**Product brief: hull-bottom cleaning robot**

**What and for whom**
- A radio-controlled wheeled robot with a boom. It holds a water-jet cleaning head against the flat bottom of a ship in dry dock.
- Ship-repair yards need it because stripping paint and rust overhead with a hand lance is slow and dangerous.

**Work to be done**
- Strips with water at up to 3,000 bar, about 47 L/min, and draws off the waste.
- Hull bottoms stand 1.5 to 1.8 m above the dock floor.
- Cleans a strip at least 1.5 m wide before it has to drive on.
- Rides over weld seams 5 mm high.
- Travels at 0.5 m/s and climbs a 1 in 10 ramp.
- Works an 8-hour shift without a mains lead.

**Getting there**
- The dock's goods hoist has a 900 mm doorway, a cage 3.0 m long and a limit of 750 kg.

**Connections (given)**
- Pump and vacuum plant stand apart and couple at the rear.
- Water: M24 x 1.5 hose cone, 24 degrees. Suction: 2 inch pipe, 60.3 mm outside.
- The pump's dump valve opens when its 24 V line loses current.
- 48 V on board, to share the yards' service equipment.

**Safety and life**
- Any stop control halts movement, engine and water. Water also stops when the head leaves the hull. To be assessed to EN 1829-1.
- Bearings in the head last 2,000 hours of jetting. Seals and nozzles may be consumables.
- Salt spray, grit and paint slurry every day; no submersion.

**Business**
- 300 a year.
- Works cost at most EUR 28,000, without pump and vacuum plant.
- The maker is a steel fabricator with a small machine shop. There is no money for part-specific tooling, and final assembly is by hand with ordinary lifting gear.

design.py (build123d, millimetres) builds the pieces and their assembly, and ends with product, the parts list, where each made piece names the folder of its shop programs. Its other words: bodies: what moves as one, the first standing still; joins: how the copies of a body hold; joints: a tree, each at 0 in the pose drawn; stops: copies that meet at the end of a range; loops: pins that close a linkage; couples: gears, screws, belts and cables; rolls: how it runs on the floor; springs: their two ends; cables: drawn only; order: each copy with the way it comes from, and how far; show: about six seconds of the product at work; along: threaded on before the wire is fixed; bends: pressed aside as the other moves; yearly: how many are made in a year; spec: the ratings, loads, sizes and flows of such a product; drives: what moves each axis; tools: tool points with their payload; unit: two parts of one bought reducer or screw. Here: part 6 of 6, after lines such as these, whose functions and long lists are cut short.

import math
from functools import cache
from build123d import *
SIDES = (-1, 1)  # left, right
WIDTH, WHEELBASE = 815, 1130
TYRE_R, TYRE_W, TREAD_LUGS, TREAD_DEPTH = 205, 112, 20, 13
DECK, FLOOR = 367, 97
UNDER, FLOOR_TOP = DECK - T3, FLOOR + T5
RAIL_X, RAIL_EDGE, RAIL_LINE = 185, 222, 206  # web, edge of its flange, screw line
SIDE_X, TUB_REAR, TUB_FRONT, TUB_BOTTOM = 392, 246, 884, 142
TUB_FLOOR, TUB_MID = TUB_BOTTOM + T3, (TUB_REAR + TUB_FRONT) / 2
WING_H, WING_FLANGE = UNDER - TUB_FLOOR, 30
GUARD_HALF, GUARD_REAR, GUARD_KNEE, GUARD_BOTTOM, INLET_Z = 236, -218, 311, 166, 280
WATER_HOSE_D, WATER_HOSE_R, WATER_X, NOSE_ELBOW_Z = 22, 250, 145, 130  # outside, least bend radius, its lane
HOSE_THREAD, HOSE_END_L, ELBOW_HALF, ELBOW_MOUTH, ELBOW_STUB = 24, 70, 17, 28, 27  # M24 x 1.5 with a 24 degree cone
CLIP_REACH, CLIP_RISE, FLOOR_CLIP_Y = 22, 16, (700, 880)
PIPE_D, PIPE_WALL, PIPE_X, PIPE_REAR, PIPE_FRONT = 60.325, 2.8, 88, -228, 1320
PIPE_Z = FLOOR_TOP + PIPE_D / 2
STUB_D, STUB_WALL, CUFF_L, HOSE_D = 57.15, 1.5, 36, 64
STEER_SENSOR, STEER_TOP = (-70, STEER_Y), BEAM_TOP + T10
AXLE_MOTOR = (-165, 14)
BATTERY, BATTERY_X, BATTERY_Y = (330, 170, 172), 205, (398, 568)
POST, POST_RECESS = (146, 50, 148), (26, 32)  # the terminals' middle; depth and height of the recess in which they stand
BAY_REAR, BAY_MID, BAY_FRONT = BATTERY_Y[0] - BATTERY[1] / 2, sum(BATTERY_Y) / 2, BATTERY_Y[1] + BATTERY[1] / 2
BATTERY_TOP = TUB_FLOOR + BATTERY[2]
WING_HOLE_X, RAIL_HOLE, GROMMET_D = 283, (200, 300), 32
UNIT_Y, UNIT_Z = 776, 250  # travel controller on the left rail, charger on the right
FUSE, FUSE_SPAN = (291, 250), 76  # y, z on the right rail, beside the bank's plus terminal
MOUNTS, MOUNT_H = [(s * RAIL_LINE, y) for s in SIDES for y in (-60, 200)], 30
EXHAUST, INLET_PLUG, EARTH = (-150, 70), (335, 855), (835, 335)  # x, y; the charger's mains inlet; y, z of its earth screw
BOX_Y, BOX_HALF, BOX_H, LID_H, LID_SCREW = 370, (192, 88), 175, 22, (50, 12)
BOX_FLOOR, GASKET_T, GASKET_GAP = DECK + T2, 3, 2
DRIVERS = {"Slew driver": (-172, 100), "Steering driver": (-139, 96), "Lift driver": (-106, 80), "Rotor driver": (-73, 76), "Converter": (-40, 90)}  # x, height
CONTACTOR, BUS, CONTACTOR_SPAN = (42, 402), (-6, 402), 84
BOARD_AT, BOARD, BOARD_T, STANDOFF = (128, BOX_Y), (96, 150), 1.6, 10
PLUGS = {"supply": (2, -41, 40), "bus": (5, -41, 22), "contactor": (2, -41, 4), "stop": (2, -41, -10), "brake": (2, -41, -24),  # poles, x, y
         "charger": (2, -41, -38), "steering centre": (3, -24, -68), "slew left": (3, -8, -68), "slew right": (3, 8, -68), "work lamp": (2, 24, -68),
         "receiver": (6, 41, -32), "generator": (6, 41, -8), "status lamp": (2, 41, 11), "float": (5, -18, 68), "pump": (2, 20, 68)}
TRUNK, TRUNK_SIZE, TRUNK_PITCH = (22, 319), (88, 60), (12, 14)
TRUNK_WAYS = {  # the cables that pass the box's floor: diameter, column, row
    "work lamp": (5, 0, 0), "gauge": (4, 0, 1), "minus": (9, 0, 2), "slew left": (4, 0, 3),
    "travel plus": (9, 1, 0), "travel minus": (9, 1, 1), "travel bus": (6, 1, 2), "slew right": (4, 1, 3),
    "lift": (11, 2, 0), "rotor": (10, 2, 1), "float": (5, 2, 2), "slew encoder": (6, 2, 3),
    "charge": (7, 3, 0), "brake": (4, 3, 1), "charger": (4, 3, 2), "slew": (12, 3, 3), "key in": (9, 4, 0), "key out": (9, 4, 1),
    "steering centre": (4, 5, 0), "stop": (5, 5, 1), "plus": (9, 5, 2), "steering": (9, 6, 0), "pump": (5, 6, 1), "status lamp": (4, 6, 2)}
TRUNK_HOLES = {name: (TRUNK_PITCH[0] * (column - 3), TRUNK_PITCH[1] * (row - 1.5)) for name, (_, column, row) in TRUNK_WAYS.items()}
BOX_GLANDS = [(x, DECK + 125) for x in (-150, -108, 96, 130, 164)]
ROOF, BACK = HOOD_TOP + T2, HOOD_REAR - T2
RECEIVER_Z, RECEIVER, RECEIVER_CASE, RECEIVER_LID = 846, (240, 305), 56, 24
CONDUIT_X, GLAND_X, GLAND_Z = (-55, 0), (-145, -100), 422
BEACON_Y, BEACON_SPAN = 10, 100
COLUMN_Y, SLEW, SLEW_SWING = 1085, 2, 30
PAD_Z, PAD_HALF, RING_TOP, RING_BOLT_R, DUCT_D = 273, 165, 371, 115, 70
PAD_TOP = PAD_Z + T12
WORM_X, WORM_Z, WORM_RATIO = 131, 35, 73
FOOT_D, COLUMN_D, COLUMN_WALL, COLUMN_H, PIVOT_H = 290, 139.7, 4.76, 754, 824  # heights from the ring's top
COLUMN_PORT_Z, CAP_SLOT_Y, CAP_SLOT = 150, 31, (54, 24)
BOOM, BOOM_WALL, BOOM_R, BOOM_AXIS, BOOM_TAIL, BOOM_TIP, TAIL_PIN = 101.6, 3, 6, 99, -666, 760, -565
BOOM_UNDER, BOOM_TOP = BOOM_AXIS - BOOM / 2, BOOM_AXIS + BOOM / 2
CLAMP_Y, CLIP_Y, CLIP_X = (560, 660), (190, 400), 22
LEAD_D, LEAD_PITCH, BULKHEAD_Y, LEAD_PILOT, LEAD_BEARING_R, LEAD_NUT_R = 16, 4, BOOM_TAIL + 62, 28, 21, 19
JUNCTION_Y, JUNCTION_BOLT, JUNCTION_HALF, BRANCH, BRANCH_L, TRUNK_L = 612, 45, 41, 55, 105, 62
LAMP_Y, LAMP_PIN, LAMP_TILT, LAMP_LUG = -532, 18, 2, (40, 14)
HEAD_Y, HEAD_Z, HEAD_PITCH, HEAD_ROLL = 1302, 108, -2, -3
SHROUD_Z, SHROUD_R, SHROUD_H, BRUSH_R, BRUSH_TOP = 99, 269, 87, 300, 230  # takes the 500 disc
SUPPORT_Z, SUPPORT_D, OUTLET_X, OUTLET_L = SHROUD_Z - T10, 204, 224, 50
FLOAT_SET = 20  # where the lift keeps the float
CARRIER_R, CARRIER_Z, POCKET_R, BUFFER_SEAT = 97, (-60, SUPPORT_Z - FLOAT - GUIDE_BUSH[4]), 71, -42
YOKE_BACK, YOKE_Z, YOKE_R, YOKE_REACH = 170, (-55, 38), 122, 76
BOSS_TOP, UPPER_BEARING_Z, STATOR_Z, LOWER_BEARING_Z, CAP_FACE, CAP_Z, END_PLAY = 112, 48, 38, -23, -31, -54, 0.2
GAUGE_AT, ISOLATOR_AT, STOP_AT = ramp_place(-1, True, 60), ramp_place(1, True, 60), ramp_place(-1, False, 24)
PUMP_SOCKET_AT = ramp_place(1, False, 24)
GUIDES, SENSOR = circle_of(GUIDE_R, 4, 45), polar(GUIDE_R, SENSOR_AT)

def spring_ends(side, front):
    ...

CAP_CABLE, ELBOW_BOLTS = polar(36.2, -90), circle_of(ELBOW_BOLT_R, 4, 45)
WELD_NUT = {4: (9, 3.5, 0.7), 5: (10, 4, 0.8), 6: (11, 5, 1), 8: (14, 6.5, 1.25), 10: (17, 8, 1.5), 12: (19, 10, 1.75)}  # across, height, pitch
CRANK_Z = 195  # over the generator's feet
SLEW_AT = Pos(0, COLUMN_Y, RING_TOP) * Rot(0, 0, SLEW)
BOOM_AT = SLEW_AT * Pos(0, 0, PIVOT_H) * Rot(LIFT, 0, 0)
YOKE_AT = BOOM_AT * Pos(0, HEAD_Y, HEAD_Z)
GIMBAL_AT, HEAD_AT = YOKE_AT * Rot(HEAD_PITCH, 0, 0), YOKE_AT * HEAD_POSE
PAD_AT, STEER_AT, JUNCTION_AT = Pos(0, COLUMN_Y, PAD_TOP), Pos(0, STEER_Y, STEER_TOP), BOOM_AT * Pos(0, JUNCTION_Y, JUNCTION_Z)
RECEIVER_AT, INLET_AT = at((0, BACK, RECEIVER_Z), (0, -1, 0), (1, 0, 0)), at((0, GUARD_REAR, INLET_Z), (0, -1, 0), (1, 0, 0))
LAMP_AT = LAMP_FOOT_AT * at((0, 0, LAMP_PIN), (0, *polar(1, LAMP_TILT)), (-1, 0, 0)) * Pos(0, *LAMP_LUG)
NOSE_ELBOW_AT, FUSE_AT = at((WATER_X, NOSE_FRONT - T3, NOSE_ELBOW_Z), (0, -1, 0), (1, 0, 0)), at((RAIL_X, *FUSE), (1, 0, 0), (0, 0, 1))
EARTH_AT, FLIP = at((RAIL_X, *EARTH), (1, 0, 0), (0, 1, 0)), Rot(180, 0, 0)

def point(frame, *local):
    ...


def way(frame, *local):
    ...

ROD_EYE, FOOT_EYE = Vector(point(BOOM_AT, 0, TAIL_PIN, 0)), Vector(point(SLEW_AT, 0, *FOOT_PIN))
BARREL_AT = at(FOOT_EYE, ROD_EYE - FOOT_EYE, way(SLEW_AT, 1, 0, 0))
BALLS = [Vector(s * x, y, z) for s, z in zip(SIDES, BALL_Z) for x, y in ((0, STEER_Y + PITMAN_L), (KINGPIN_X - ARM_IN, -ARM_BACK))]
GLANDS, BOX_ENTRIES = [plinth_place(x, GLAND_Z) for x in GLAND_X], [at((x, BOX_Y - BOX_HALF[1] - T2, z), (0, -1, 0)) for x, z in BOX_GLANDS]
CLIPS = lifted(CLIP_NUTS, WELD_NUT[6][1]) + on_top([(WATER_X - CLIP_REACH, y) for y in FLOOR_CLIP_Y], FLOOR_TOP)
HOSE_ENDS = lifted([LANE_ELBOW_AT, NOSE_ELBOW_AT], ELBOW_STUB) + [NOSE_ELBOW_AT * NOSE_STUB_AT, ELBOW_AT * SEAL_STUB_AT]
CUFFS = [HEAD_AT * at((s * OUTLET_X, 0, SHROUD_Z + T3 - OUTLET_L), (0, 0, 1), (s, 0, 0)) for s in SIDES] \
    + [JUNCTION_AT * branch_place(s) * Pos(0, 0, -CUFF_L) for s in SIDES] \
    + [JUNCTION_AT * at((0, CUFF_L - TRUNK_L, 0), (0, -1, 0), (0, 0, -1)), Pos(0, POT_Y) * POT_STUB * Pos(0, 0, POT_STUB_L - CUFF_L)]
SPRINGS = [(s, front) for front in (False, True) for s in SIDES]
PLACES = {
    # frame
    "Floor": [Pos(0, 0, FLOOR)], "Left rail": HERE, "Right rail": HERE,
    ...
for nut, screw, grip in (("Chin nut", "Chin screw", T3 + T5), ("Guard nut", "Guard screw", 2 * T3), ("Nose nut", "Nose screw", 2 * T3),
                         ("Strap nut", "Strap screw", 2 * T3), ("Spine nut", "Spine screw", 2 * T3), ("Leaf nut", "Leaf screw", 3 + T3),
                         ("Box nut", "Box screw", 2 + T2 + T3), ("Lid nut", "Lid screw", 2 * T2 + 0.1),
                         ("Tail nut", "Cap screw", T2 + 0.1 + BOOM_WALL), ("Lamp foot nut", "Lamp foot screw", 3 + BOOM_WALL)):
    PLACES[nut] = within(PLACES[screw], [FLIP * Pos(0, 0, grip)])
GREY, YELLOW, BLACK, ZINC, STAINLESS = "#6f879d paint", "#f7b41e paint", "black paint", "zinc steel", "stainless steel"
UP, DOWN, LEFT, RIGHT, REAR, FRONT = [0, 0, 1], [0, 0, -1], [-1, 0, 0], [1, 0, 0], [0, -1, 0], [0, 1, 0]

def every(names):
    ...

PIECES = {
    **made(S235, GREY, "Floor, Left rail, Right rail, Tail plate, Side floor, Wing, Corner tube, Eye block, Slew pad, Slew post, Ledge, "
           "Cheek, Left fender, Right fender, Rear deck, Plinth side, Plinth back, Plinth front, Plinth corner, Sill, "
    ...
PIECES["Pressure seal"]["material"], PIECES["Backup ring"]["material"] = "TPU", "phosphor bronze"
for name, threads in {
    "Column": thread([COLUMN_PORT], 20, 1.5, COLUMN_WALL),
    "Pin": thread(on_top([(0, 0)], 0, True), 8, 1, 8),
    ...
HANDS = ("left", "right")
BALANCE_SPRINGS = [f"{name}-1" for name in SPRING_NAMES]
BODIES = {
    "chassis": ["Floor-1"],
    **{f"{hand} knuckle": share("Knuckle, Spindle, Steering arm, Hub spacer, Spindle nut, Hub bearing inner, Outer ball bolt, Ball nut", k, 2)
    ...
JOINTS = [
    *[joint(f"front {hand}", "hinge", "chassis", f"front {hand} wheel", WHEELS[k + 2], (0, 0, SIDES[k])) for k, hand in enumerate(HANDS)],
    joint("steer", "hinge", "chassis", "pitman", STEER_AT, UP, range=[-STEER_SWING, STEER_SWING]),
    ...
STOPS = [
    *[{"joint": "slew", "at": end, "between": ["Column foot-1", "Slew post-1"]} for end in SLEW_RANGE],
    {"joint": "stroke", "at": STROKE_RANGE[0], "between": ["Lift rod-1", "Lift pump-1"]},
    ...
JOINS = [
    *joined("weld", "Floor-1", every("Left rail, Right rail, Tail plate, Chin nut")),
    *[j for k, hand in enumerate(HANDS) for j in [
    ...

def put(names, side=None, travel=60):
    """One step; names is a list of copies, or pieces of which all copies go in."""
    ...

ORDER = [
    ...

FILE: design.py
    *[step for (side, _), copy in zip(SPRINGS, BALANCE_SPRINGS) for step in put([copy], way(HEAD_AT, side, 0, -1), 30)],
]

# ---------------------------------------------------------------- hoses and cables
RUBBER, RED, BLUE, GREY_LEAD = "#232326 rubber", "red plastic", "#27488f plastic", "grey plastic"


def cable(d, finish, *legs, bend=4):
    """legs: (body, corner, corner, ...); each corner is rounded to so many diameters, as far as its legs allow."""
    bodies, corners = zip(*[(leg[0], Vector(q)) for leg in legs for q in leg[1:]])
    runs = [b - a for a, b in zip(corners, corners[1:])]
    cuts = [0] + [bend * d * math.tan(math.radians(u.get_angle(v)) / 2) for u, v in zip(runs, runs[1:])] + [0]
    room = [min(1, run.length / (a + b + 1e-9)) for run, a, b in zip(runs, cuts, cuts[1:])]
    stations = [(bodies[0], corners[0], runs[0])]
    for k in range(1, len(runs)):
        cut = cuts[k] * min(room[k - 1], room[k])
        stations += [(bodies[k], corners[k] - runs[k - 1].normalized() * cut, runs[k - 1]),
                     (bodies[k], corners[k] + runs[k].normalized() * cut, runs[k])]
    stations += [(bodies[-1], corners[-1], runs[-1])]
    stations = stations[:1] + [b for a, b in zip(stations, stations[1:]) if (b[1] - a[1]).length > 0.5]
    return {"d": d, "finish": finish,
            "through": [[body, [round(v, 1) for v in q], [round(v, 3) for v in run.normalized()]] for body, q, run in stations]}


def on(body, frame, *corners):
    return body, *[point(frame, *q) for q in corners]


def wire(d, finish, *corners):
    """A lead that stays on the chassis."""
    return cable(d, finish, ("chassis", *corners))


def rise(terminal, top):
    return [terminal, (*terminal[:2], top)]


def jumper(d, finish, a, b, top):
    """From one terminal in the control box up, across and down to another."""
    return wire(d, finish, *rise(a, top), *rise(b, top)[::-1])


def trunk(name, terminal, top, lane):
    """From a terminal down through its hole in the box's floor to its lane."""
    x, y = TRUNK[0] + TRUNK_HOLES[name][0], TRUNK[1] + TRUNK_HOLES[name][1]
    return [*rise(terminal, top), (x, y, top), (x, y, lane)]


def forward(name, terminal, top, lane):
    """The same, and on between the batteries to the gap in front of them."""
    path = trunk(name, terminal, top, lane)
    return path + [(path[-1][0], GAP_Y, lane)]


def lead(name, finish, *corners):
    return wire(TRUNK_WAYS[name][0], finish, *corners)


def driver(name, y):
    return DRIVERS[name][0], BOX_Y + y, BOX_FLOOR + DRIVERS[name][1] + 10


def bus(bar, k):
    return BUS[0] + 9 * (("minus", "battery", "live", "switched").index(bar) - 1.5), BUS[1] + 8 * (k - 3.5), BOX_FLOOR + 50


def plug(name):
    return BOARD_AT[0] + PLUGS[name][1], BOARD_AT[1] + PLUGS[name][2], BOX_FLOOR + STANDOFF + BOARD_T


def post(side, battery, end):
    return side * (BATTERY_X + POST[0]), BATTERY_Y[battery] + end * POST[1], POST_Z


def by_gland(k, terminal):
    """In through a gland of the control box, and down to a terminal."""
    x, z = BOX_GLANDS[k]
    return [(x, BOX_Y - 145, z), (x, BOX_Y - 45, z), (*terminal[:2], z + 8), terminal]


def up_column(x, y):
    """Through the slewing drive and the column, and out of the slot in its cap."""
    return [("chassis", (x, COLUMN_Y - 15, PAD_Z - 15), (x, COLUMN_Y - 15, PAD_TOP + 20)),
            on("column", SLEW_AT, (x, -15, 120), (0, y, COLUMN_H - 120), (0, y, COLUMN_H + 40))]

def along_boom(x, z):
    """Through the clips and over the Y-piece; a loop then takes up the extension."""
    x, z = CLIP_X + CLIP_REACH + x, BOOM_UNDER - WELD_NUT[6][1] - CLIP_RISE + z
    return on("boom", BOOM_AT, (0, 70, z - 14), (x, CLIP_Y[0] - 50, z), (x, CLIP_Y[1] + 30, z), (x + 60, JUNCTION_Y - 115, z + 36),
              (x + 56, BOOM_TIP + 20, z + 36), (x + 85, BOOM_TIP + 150, z - 30))


def water(*legs):
    return cable(WATER_HOSE_D, BLUE, *legs, bend=WATER_HOSE_R / WATER_HOSE_D)


def ferrule(k, beyond=0):
    """On the axis of a hose fitting, so far beyond its end."""
    return point(HOSE_ENDS[k], 0, 0, HOSE_END_L + beyond)


def suction(side):
    outlet, branch, (drop, sag) = CUFFS[side > 0], CUFFS[2 + (side > 0)], HOSE_DROP[side > 0]
    return cable(HOSE_D, RUBBER, on("shroud", outlet, (0, 0, 0), (0, 0, -25), drop), on("boom", BOOM_AT, sag),
                 on("boom", branch, (0, 0, 140), (0, 0, CUFF_L)), bend=3.2)


HOSE_DROP = [((10, 20, -270), (-232, 1040, -215)), ((50, 0, -280), (265, 1030, -180))]
FUSE_IN, FUSE_OUT = [point(FUSE_AT, s * 20, 0, 36) for s in SIDES]
LIVE, SWITCHED = [(CONTACTOR[0], CONTACTOR[1] + s * 14, BOX_FLOOR + 76) for s in SIDES]
GAP_Y, WING_Z, UNIT_END = BAY_FRONT + 18, TUB_FLOOR + WING_H / 2, UNIT_Y - 58
POST_X, POST_Z, OVER_BANK, BANK_Y = BATTERY_X + POST[0], TUB_FLOOR + POST[2], BATTERY_TOP + 9, TRUNK[1] + TRUNK_HOLES["plus"][1]
MOTOR_Y, MOTOR_Z, LOW = WHEELBASE + AXLE_MOTOR[0], TYRE_R + AXLE_MOTOR[1], FLOOR_TOP + 22
WALL_LANE = EXHAUST[0] - 100
# 48 V bank: four 12 V 80 Ah blocks in series, 100 A fuse beside the plus terminal, battery bar, isolator, live bar, contactor, switched bar.
#   The main leads are 16 mm2 singles (9 across), and each branch has a fuse.
#   On the battery bar: the 3 kW generator (63 A, two singles) and the charger (10 A). With the key off nothing else is live, and the diesel stops.
#   On the live bar: the battery gauge and the converter.
# Mains, only while charging: from the capped inlet to the charger's fused input. The inlet's earth core has a screw of its own in the right rail.
# Switched 48 V: travel controller 80 A, by three singles and a Hall cable to the travel motor; slew driver 40 A peak, by 4 x 2.5 mm2 and an encoder
#   cable to the servo; steering driver 8 A to the stepper and its encoder; lift driver 40 A peak, by 2 x 4 mm2 to the cylinder's pump;
#   rotor driver 25 A peak (8 N m takes 22), by 3 x 1.5 mm2 and five Hall cores to the frameless motor.
# 24 V, 6 A, from the converter ahead of the contactor: controller board, and from it the receiver, work lamp 0.75 A, status lamp 0.1 A,
#   the generator's start relay and alarm switches, and three proximity switches. A CAN bus runs from the board to the receiver and the five drivers.
# Safe 24 V comes through the stop button on the fender, the charger's inhibit contact and the receiver's stop relay, in series. It feeds the
#   contactor's coil 0.3 A, the travel brake 1 A, the diesel's fuel solenoid 0.8 A and the float sensor, so any stop cuts drives, engine and water.
# The 3,000 bar pump and the vacuum unit stand apart. A lead beside the hose goes from the pump socket to the relay of the pump's dump valve,
#   which is open without current. The float sensor feeds that socket only while the hull holds the head down by 8 mm or more.
# The board runs the lift to keep the float at 20 mm. Beyond 27 the sensor itself takes the raise enable from the lift driver, so the head
#   presses with 970 N at most, where 2,400 would lift the steered wheels.
CABLES = [
    # suction and water
    suction(-1), suction(1),
    cable(HOSE_D, RUBBER, on("boom", CUFFS[4], (0, 0, CUFF_L), (0, 0, 240)), ("column", (-10, 1440, 1040), (-115, 1570, 790)),
          on("chassis", CUFFS[5], (0, 0, 220), (0, 0, CUFF_L)), bend=3.2),
    water(("chassis", ferrule(0), (WATER_X, 75, INLET_Z), (WATER_X, 235, FLOOR_TOP + CLIP_RISE), (WATER_X, 980, FLOOR_TOP + CLIP_RISE),
           ferrule(1, 60), ferrule(1))),
    # The second hose stands in a free loop to the right of the column, and slides in the boom's clips as it slews, lifts and extends.
    water(("chassis", ferrule(2), ferrule(2, 190)), ("column", (WATER_X, 900, 800)),
          on("boom", CLIPS[3], *[(CLIP_REACH, y, CLIP_RISE) for y in (-420, 230)]), ("shroud", ferrule(3, 340), ferrule(3))),
    wire(30, STAINLESS, (*EXHAUST, DECK + MOUNT_H + 315), (*EXHAUST, FLOOR - 8)),
    # batteries and main circuit
    *[wire(9, RED, post(s, 0, 1), post(s, 1, -1)) for s in SIDES],
    wire(9, RED, post(-1, 1, 1), *[(s * POST_X, GAP_Y + 11, POST_Z) for s in SIDES], post(1, 1, 1)),
    wire(9, RED, post(1, 0, -1), (POST_X, FUSE[0], POST_Z), (POST_X - 70, *FUSE_IN[1:]), FUSE_IN),
    lead("plus", RED, *trunk("plus", bus("battery", 0), 470, OVER_BANK), (RAIL_X + 15, BANK_Y, OVER_BANK), (RAIL_X + 75, FUSE[0], OVER_BANK),
         (RAIL_X + 75, *FUSE_OUT[1:]), FUSE_OUT),
    lead("minus", RUBBER, *trunk("minus", bus("minus", 0), 480, OVER_BANK), (-RAIL_X - 15, BANK_Y, OVER_BANK), (-RAIL_X - 75, FUSE[0], OVER_BANK),
         (-POST_X, FUSE[0], POST_Z), post(-1, 0, -1)),
    *[lead(name, RED, *forward(name, terminal, 490, WING_Z + dz), (WING_HOLE_X, GAP_Y, WING_Z + dz), (WING_HOLE_X, TUB_FRONT + 45 - dz, WING_Z + dz),
           (WING_HOLE_X, TUB_FRONT + 68 - dz, 386), point(ISOLATOR_AT, -10, -dz, -19))
      for name, terminal, dz in (("key in", bus("battery", 2), -5), ("key out", LIVE, 5))],
    jumper(9, RED, SWITCHED, bus("switched", 7), 485), jumper(9, RED, LIVE, bus("live", 7), 478),
    jumper(3, RED, bus("live", 3), driver("Converter", 40), 500), jumper(3, RUBBER, bus("minus", 1), driver("Converter", 32), 495),
    *[jumper(4.5, finish, bus(bar, 2 + k), driver(name, y), 505 + 5 * k) for k, name in enumerate(list(DRIVERS)[:4])
      for bar, finish, y in (("switched", RED, 40), ("minus", RUBBER, 32))],
    *[wire(9, finish, (98, y, DECK + MOUNT_H + CRANK_Z), (x, y, DECK + MOUNT_H + CRANK_Z), (x, y, z), (x, end[1], z), (*end[:2], z), end)
      for finish, y, (x, z), end in zip((RED, RUBBER), (212, 196), BOX_GLANDS[3:], (bus("battery", 5), bus("minus", 7)))],
    lead("charge", RUBBER, *forward("charge", bus("battery", 3), 460, 225), (RAIL_X + 40, GAP_Y, 225), (RAIL_X + 40, UNIT_END, 225)),
    lead("charger", GREY_LEAD, *forward("charger", plug("charger"), 428, 275), (RAIL_X + 40, GAP_Y, 275), (RAIL_X + 40, UNIT_END, 275)),
    wire(8, RUBBER, (*INLET_PLUG, DECK - 24), (*INLET_PLUG, 295), (RAIL_X + 45, INLET_PLUG[1] + 8, 295), (RAIL_X + 45, UNIT_Y + 58, 295)),
    wire(3, "#6fae2e plastic", (INLET_PLUG[0], INLET_PLUG[1] + 7, DECK - 24), (INLET_PLUG[0], INLET_PLUG[1] + 7, DECK - 44),
         point(EARTH_AT, 36, 0, 3), point(EARTH_AT, 15, 0, 3)),
    lead("gauge", GREY_LEAD, *forward("gauge", bus("live", 0), 450, WING_Z), (-WING_HOLE_X, GAP_Y, WING_Z), (-WING_HOLE_X, TUB_FRONT + 45, WING_Z),
         (-WING_HOLE_X, TUB_FRONT + 62, 340), point(GAUGE_AT, 0, 0, -40), point(GAUGE_AT, 0, 0, -22)),
    # travel
    *[lead(name, finish, *forward(name, terminal, top, lane), (-RAIL_X - 30, GAP_Y, lane), (-RAIL_X - 30, UNIT_END, lane))
      for name, finish, terminal, top, lane in (("travel plus", RED, bus("switched", 1), 470, 228), ("travel minus", RUBBER, bus("minus", 6), 476, 240),
                                                ("travel bus", GREY_LEAD, driver("Slew driver", 12), 530, 272))],
    *[wire(d, finish, (-RAIL_X - 30, UNIT_END, z), (-RAIL_X - 30, GAP_Y, z), (x, GAP_Y, z), (x, MOTOR_Y - 120, MOTOR_Z + rise_z),
           (x, MOTOR_Y - 50, MOTOR_Z + rise_z))
      for d, finish, x, z, rise_z in ((9, RUBBER, -52, 194, 0), (9, RUBBER, -41, 205, 0), (9, RUBBER, -30, 216, 0), (6, GREY_LEAD, -52, 305, 14))],
    lead("brake", GREY_LEAD, *forward("brake", plug("brake"), 440, 238), (120, MOTOR_Y - 110, MOTOR_Z), (120, MOTOR_Y - 45, MOTOR_Z)),
    # steering and slew
    lead("steering", RUBBER, *trunk("steering", driver("Steering driver", -40), 520, STEER_TOP + 45), point(STEER_AT, 50, 250, 45)),
    lead("steering centre", GREY_LEAD, *trunk("steering centre", plug("steering centre"), 430, 345), (-20, 230, 345), (STEER_SENSOR[0], 60, 345),
         (*STEER_SENSOR, 345), (*STEER_SENSOR, STEER_TOP + 22)),
    lead("slew", RUBBER, *forward("slew", driver("Slew driver", -40), 525, 310), point(PAD_AT, WORM_X, -395, WORM_Z), point(PAD_AT, WORM_X, -340, WORM_Z)),
    lead("slew encoder", GREY_LEAD, *forward("slew encoder", driver("Slew driver", -24), 535, 335), point(PAD_AT, WORM_X - 20, -370, WORM_Z + 14),
         point(PAD_AT, WORM_X - 20, -324, WORM_Z + 14)),
    *[lead(name, GREY_LEAD, *forward(name, plug(name), 440 + 8 * k, 340 + 6 * k), (-165 + 6 * k, GAP_Y + 150, 340 + 6 * k),
           (-165 + 6 * k, point(q, 0, 0, 48)[1], 340 + 6 * k), point(q, 0, 0, 48), point(q, 0, 0, 22))
      for k, (name, q) in enumerate(zip(("slew left", "slew right"), PLACES["Proximity switch"][1:]))],
    # column, boom and head
    cable(TRUNK_WAYS["lift"][0], RUBBER,
          ("chassis", *forward("lift", driver("Lift driver", -40), 510, 200), (48, GAP_Y + 100, LOW + 10), (48, COLUMN_Y - 25, LOW + 10)),
          up_column(14, 0)[0], on("column", SLEW_AT, (14, -14, COLUMN_PORT_Z), (122, -122, COLUMN_PORT_Z)),
          on("barrel", BARREL_AT, (122, 0, 110), (58, 0, 110))),
    cable(TRUNK_WAYS["rotor"][0], RUBBER,
          ("chassis", *forward("rotor", driver("Rotor driver", -40), 500, 213), (62, GAP_Y + 100, LOW + 10), (62, COLUMN_Y - 25, LOW + 10)),
          *up_column(0, 42), along_boom(0, -5), on("tip", YOKE_AT, (115, -YOKE_BACK - 70, -105)),
          on("shroud", HEAD_AT, (50, -130, CAP_Z - 68), (*CAP_CABLE, CAP_Z - 68), (*CAP_CABLE, STATOR_Z - 34))),
    cable(TRUNK_WAYS["float"][0], GREY_LEAD,
          ("chassis", *forward("float", plug("float"), 455, 226), (73, GAP_Y + 100, LOW + 10), (73, COLUMN_Y - 25, LOW + 10)),
          *up_column(-12, 29), along_boom(2, 6), on("tip", YOKE_AT, (130, -YOKE_BACK - 60, -90)),
          on("carrier", HEAD_AT, (SENSOR[0] + 25, SENSOR[1] - 50, CARRIER_Z[0] - 48), (*SENSOR, CARRIER_Z[0] - 48), (*SENSOR, CARRIER_Z[0] - 22))),
    cable(TRUNK_WAYS["work lamp"][0], RUBBER,
          ("chassis", *forward("work lamp", plug("work lamp"), 436, 184), (82, GAP_Y + 100, LOW + 40), (82, COLUMN_Y - 25, LOW + 10)),
          *up_column(24, 15),
          on("boom", BOOM_AT, (-9, 40, BOOM_UNDER - 8), (0, -60, BOOM_UNDER - 8), (20, TAIL_PIN + 80, BOOM_UNDER - 6),
             (20, BOOM_TAIL - 7.5, BOOM_UNDER - 22), (20, BOOM_TAIL - 7.5, BOOM_TOP + 20), (24, LAMP_Y - 45, BOOM_TOP + 32)),
          on("boom", LAMP_AT, (-22, -12, -20))),
    # controls
    *[cable(18.5, RUBBER, ("chassis", point(RECEIVER_AT, x, -RECEIVER[1] / 2 - 16, 30), (x, BACK - 30, 650), (0.6 * x - 52, BACK - 84, 490),
                           point(q, 0, 0, 87), point(q, 0, 0, 28)), bend=3.2)
      for x, g, q in zip(CONDUIT_X, GLAND_X, GLANDS)],
    # The receiver's leads follow the plinth's left wall, away from the hot exhaust pipe.
    *[wire(9, GREY_LEAD, point(q, 0, 0, 28), point(q, 0, 0, -45), (WALL_LANE, -30, z), (WALL_LANE, 150, z), *by_gland(k, plug("receiver")))
      for k, (z, q) in enumerate(zip((GLAND_Z + 8, GLAND_Z + 32), GLANDS))],
    lead("status lamp", GREY_LEAD, *trunk("status lamp", plug("status lamp"), 422, 348), (110, 250, 348), (110, -70, 348), (110, -70, DECK + 15),
         (110, -132, DECK + 15), (110, -132, ROOF - 45), (0, BEACON_Y, ROOF - 45), (0, BEACON_Y, ROOF)),
    wire(9, GREY_LEAD, (80, 140, BOX_GLANDS[2][1]), (80, 160, BOX_GLANDS[2][1]), *by_gland(2, plug("generator"))),
    *[lead(name, GREY_LEAD, *path, (path[-1][0] + 4 * s, 270, 335), (20 + s * 100, *RAIL_HOLE), (s * 225, *RAIL_HOLE), (s * 255, RAIL_HOLE[0] - 8, 350),
           point(q, 0, 0, -42), point(q, 0, 0, -24))
      for s, name, q in zip(SIDES, ("stop", "pump"), (STOP_AT, PUMP_SOCKET_AT)) for path in [trunk(name, plug(name), 425, 335)]],
    jumper(5, GREY_LEAD, driver("Converter", 20), plug("supply"), 512),
    wire(4, GREY_LEAD, *rise(plug("contactor"), 415), (CONTACTOR[0] + 12, plug("contactor")[1], 415), (CONTACTOR[0] + 8, CONTACTOR[1] - 26, 415)),
    jumper(4, GREY_LEAD, plug("bus"), driver("Rotor driver", 0), 518),
    *[jumper(4, GREY_LEAD, driver(a, -10), driver(b, 0), 498)
      for a, b in (("Rotor driver", "Lift driver"), ("Lift driver", "Steering driver"), ("Steering driver", "Slew driver"))],
]

product = {
    "name": "Hull-bottom water-jet cleaning vehicle",
    "yearly": 300,
    "pieces": PIECES,
    "bodies": BODIES,
    "joins": JOINS,
    "joints": JOINTS,
    "stops": STOPS,
    "loops": [*[{"between": [f"{hand} tie rod", f"{hand} knuckle"], "at": list(BALLS[2 * k + 1]), "axis": UP} for k, hand in enumerate(HANDS)],
              {"between": ["rod", "boom"], "at": list(ROD_EYE), "axis": way(BOOM_AT, *RIGHT)}],
    "couples": [{"follows": "slew worm", "drive": "slew", "ratio": WORM_RATIO, "between": ["Slew worm-1", "Slew ring-1"], "unit": True},
                {"follows": "extension", "drive": "lead screw", "ratio": -LEAD_PITCH / 360, "between": ["Lead nut-1", "Lead screw-1"], "unit": True}],
    "bends": [[pad, "Gimbal ring-1"] for pad in every("Rest pad")],
    "rolls": {"along": FRONT, "wheels": [[f"{end} {hand}", f"Tyre-{2 * n + k + 1}"] for n, end in enumerate(("rear", "front"))
                                         for k, hand in enumerate(HANDS)]},
    "springs": [{"copy": "Buffer spring-1", "from": ["carrier", point(HEAD_AT, 0, 0, BUFFER_SEAT)],
                 "to": ["shroud", point(HEAD_AT, 0, 0, SUPPORT_Z)]},
                *[{"copy": copy, "from": ["tip", point(YOKE_AT, *spring_ends(*q)[0])], "to": ["shroud", point(YOKE_AT, *spring_ends(*q)[1])]}
                  for q, copy in zip(SPRINGS, BALANCE_SPRINGS)]],
    # Travel: 4.8 N m x 100 x 0.8 over two wheels. Steering: 3.4 N m x 40 x 0.6.
    # Slew: 1.9 N m x 20 x 73 x 0.33 would give 900; the driver's current limit holds it to 500, so that a caught head can't tip the machine.
    "drives": [*[{"joint": f"front {hand}", "by": ["Transaxle-1", f"Half shaft-{k + 1}"], "rated": 190, "peak": 420, "speed": 180, "brake": True,
                  "with": f"front {HANDS[1 - k]}"} for k, hand in enumerate(HANDS)],
               {"joint": "steer", "by": ["Steering reducer-1", "Steering shaft-1"], "rated": 80, "peak": 110, "speed": 45},
               {"joint": "slew", "by": ["Slew housing-1", "Slew ring-1"], "rated": 500, "peak": 500, "speed": 12},
               {"joint": "stroke", "by": ["Lift barrel-1", "Lift rod-1"], "rated": 7000, "peak": 8500, "speed": 20, "brake": True},
               {"joint": "rotor", "by": ["Stator-1", "Magnet rotor-1"], "rated": 3, "peak": 8, "speed": 7200}],
    "tools": [{"on": "Brush-1", "at": point(HEAD_AT, 0, 0, BRUSH_TOP), "payload_kg": 80}],  # jet recoil and contact force at 47 L/min
    "cables": CABLES,
    "order": ORDER,
    "show": [{"move": {"stroke": 170, "head pitch": -1, "head roll": -HEAD_ROLL}, "seconds": 1},
             {"move": {"roll": 350, "steer": 30}, "seconds": 1},
             {"move": {"steer": 0, "stroke": 20, "head pitch": -18}, "seconds": 1},
             {"move": {"slew": 26, "rotor": -720, "float": -FLOAT_SET}, "seconds": 1},
             {"move": {"slew": -30, "rotor": -2160, "roll": 550}, "seconds": 1.8},
             {"move": {"slew": 0, "rotor": -2880, "stroke": 0, "head pitch": 0, "float": 0}, "seconds": 1}],
    "spec": {"size": [None, WIDTH, None], "grams": 650000, "volts": 48,
             "loads": [{"on": "Brush-1", "newtons": 970, "way": way(HEAD_AT, *DOWN), "at": point(HEAD_AT, 0, 0, BRUSH_TOP)}],
             "flows": [*[{"of": "water", "bar": 3000, "in": start, "out": end, "bore": bore}
                         for start, end, bore in ((point(INLET_AT, 0, 0, ELBOW_STUB - 10), ferrule(0, -4), 4.5), (ferrule(1, -4), ferrule(2, -4), 4.5),
                                                  (ferrule(3, -4), point(PLACES["Nozzle"][0], 0, 0, 2), 2.5))],
                       # The suction line runs 0.5 bar below the open air, not above it
                       {"of": "air", "bar": 0.5, "in": point(CUFFS[5], 0, 0, -10), "out": [PIPE_X, PIPE_REAR + 10, PIPE_Z], "bore": 50}]},
}
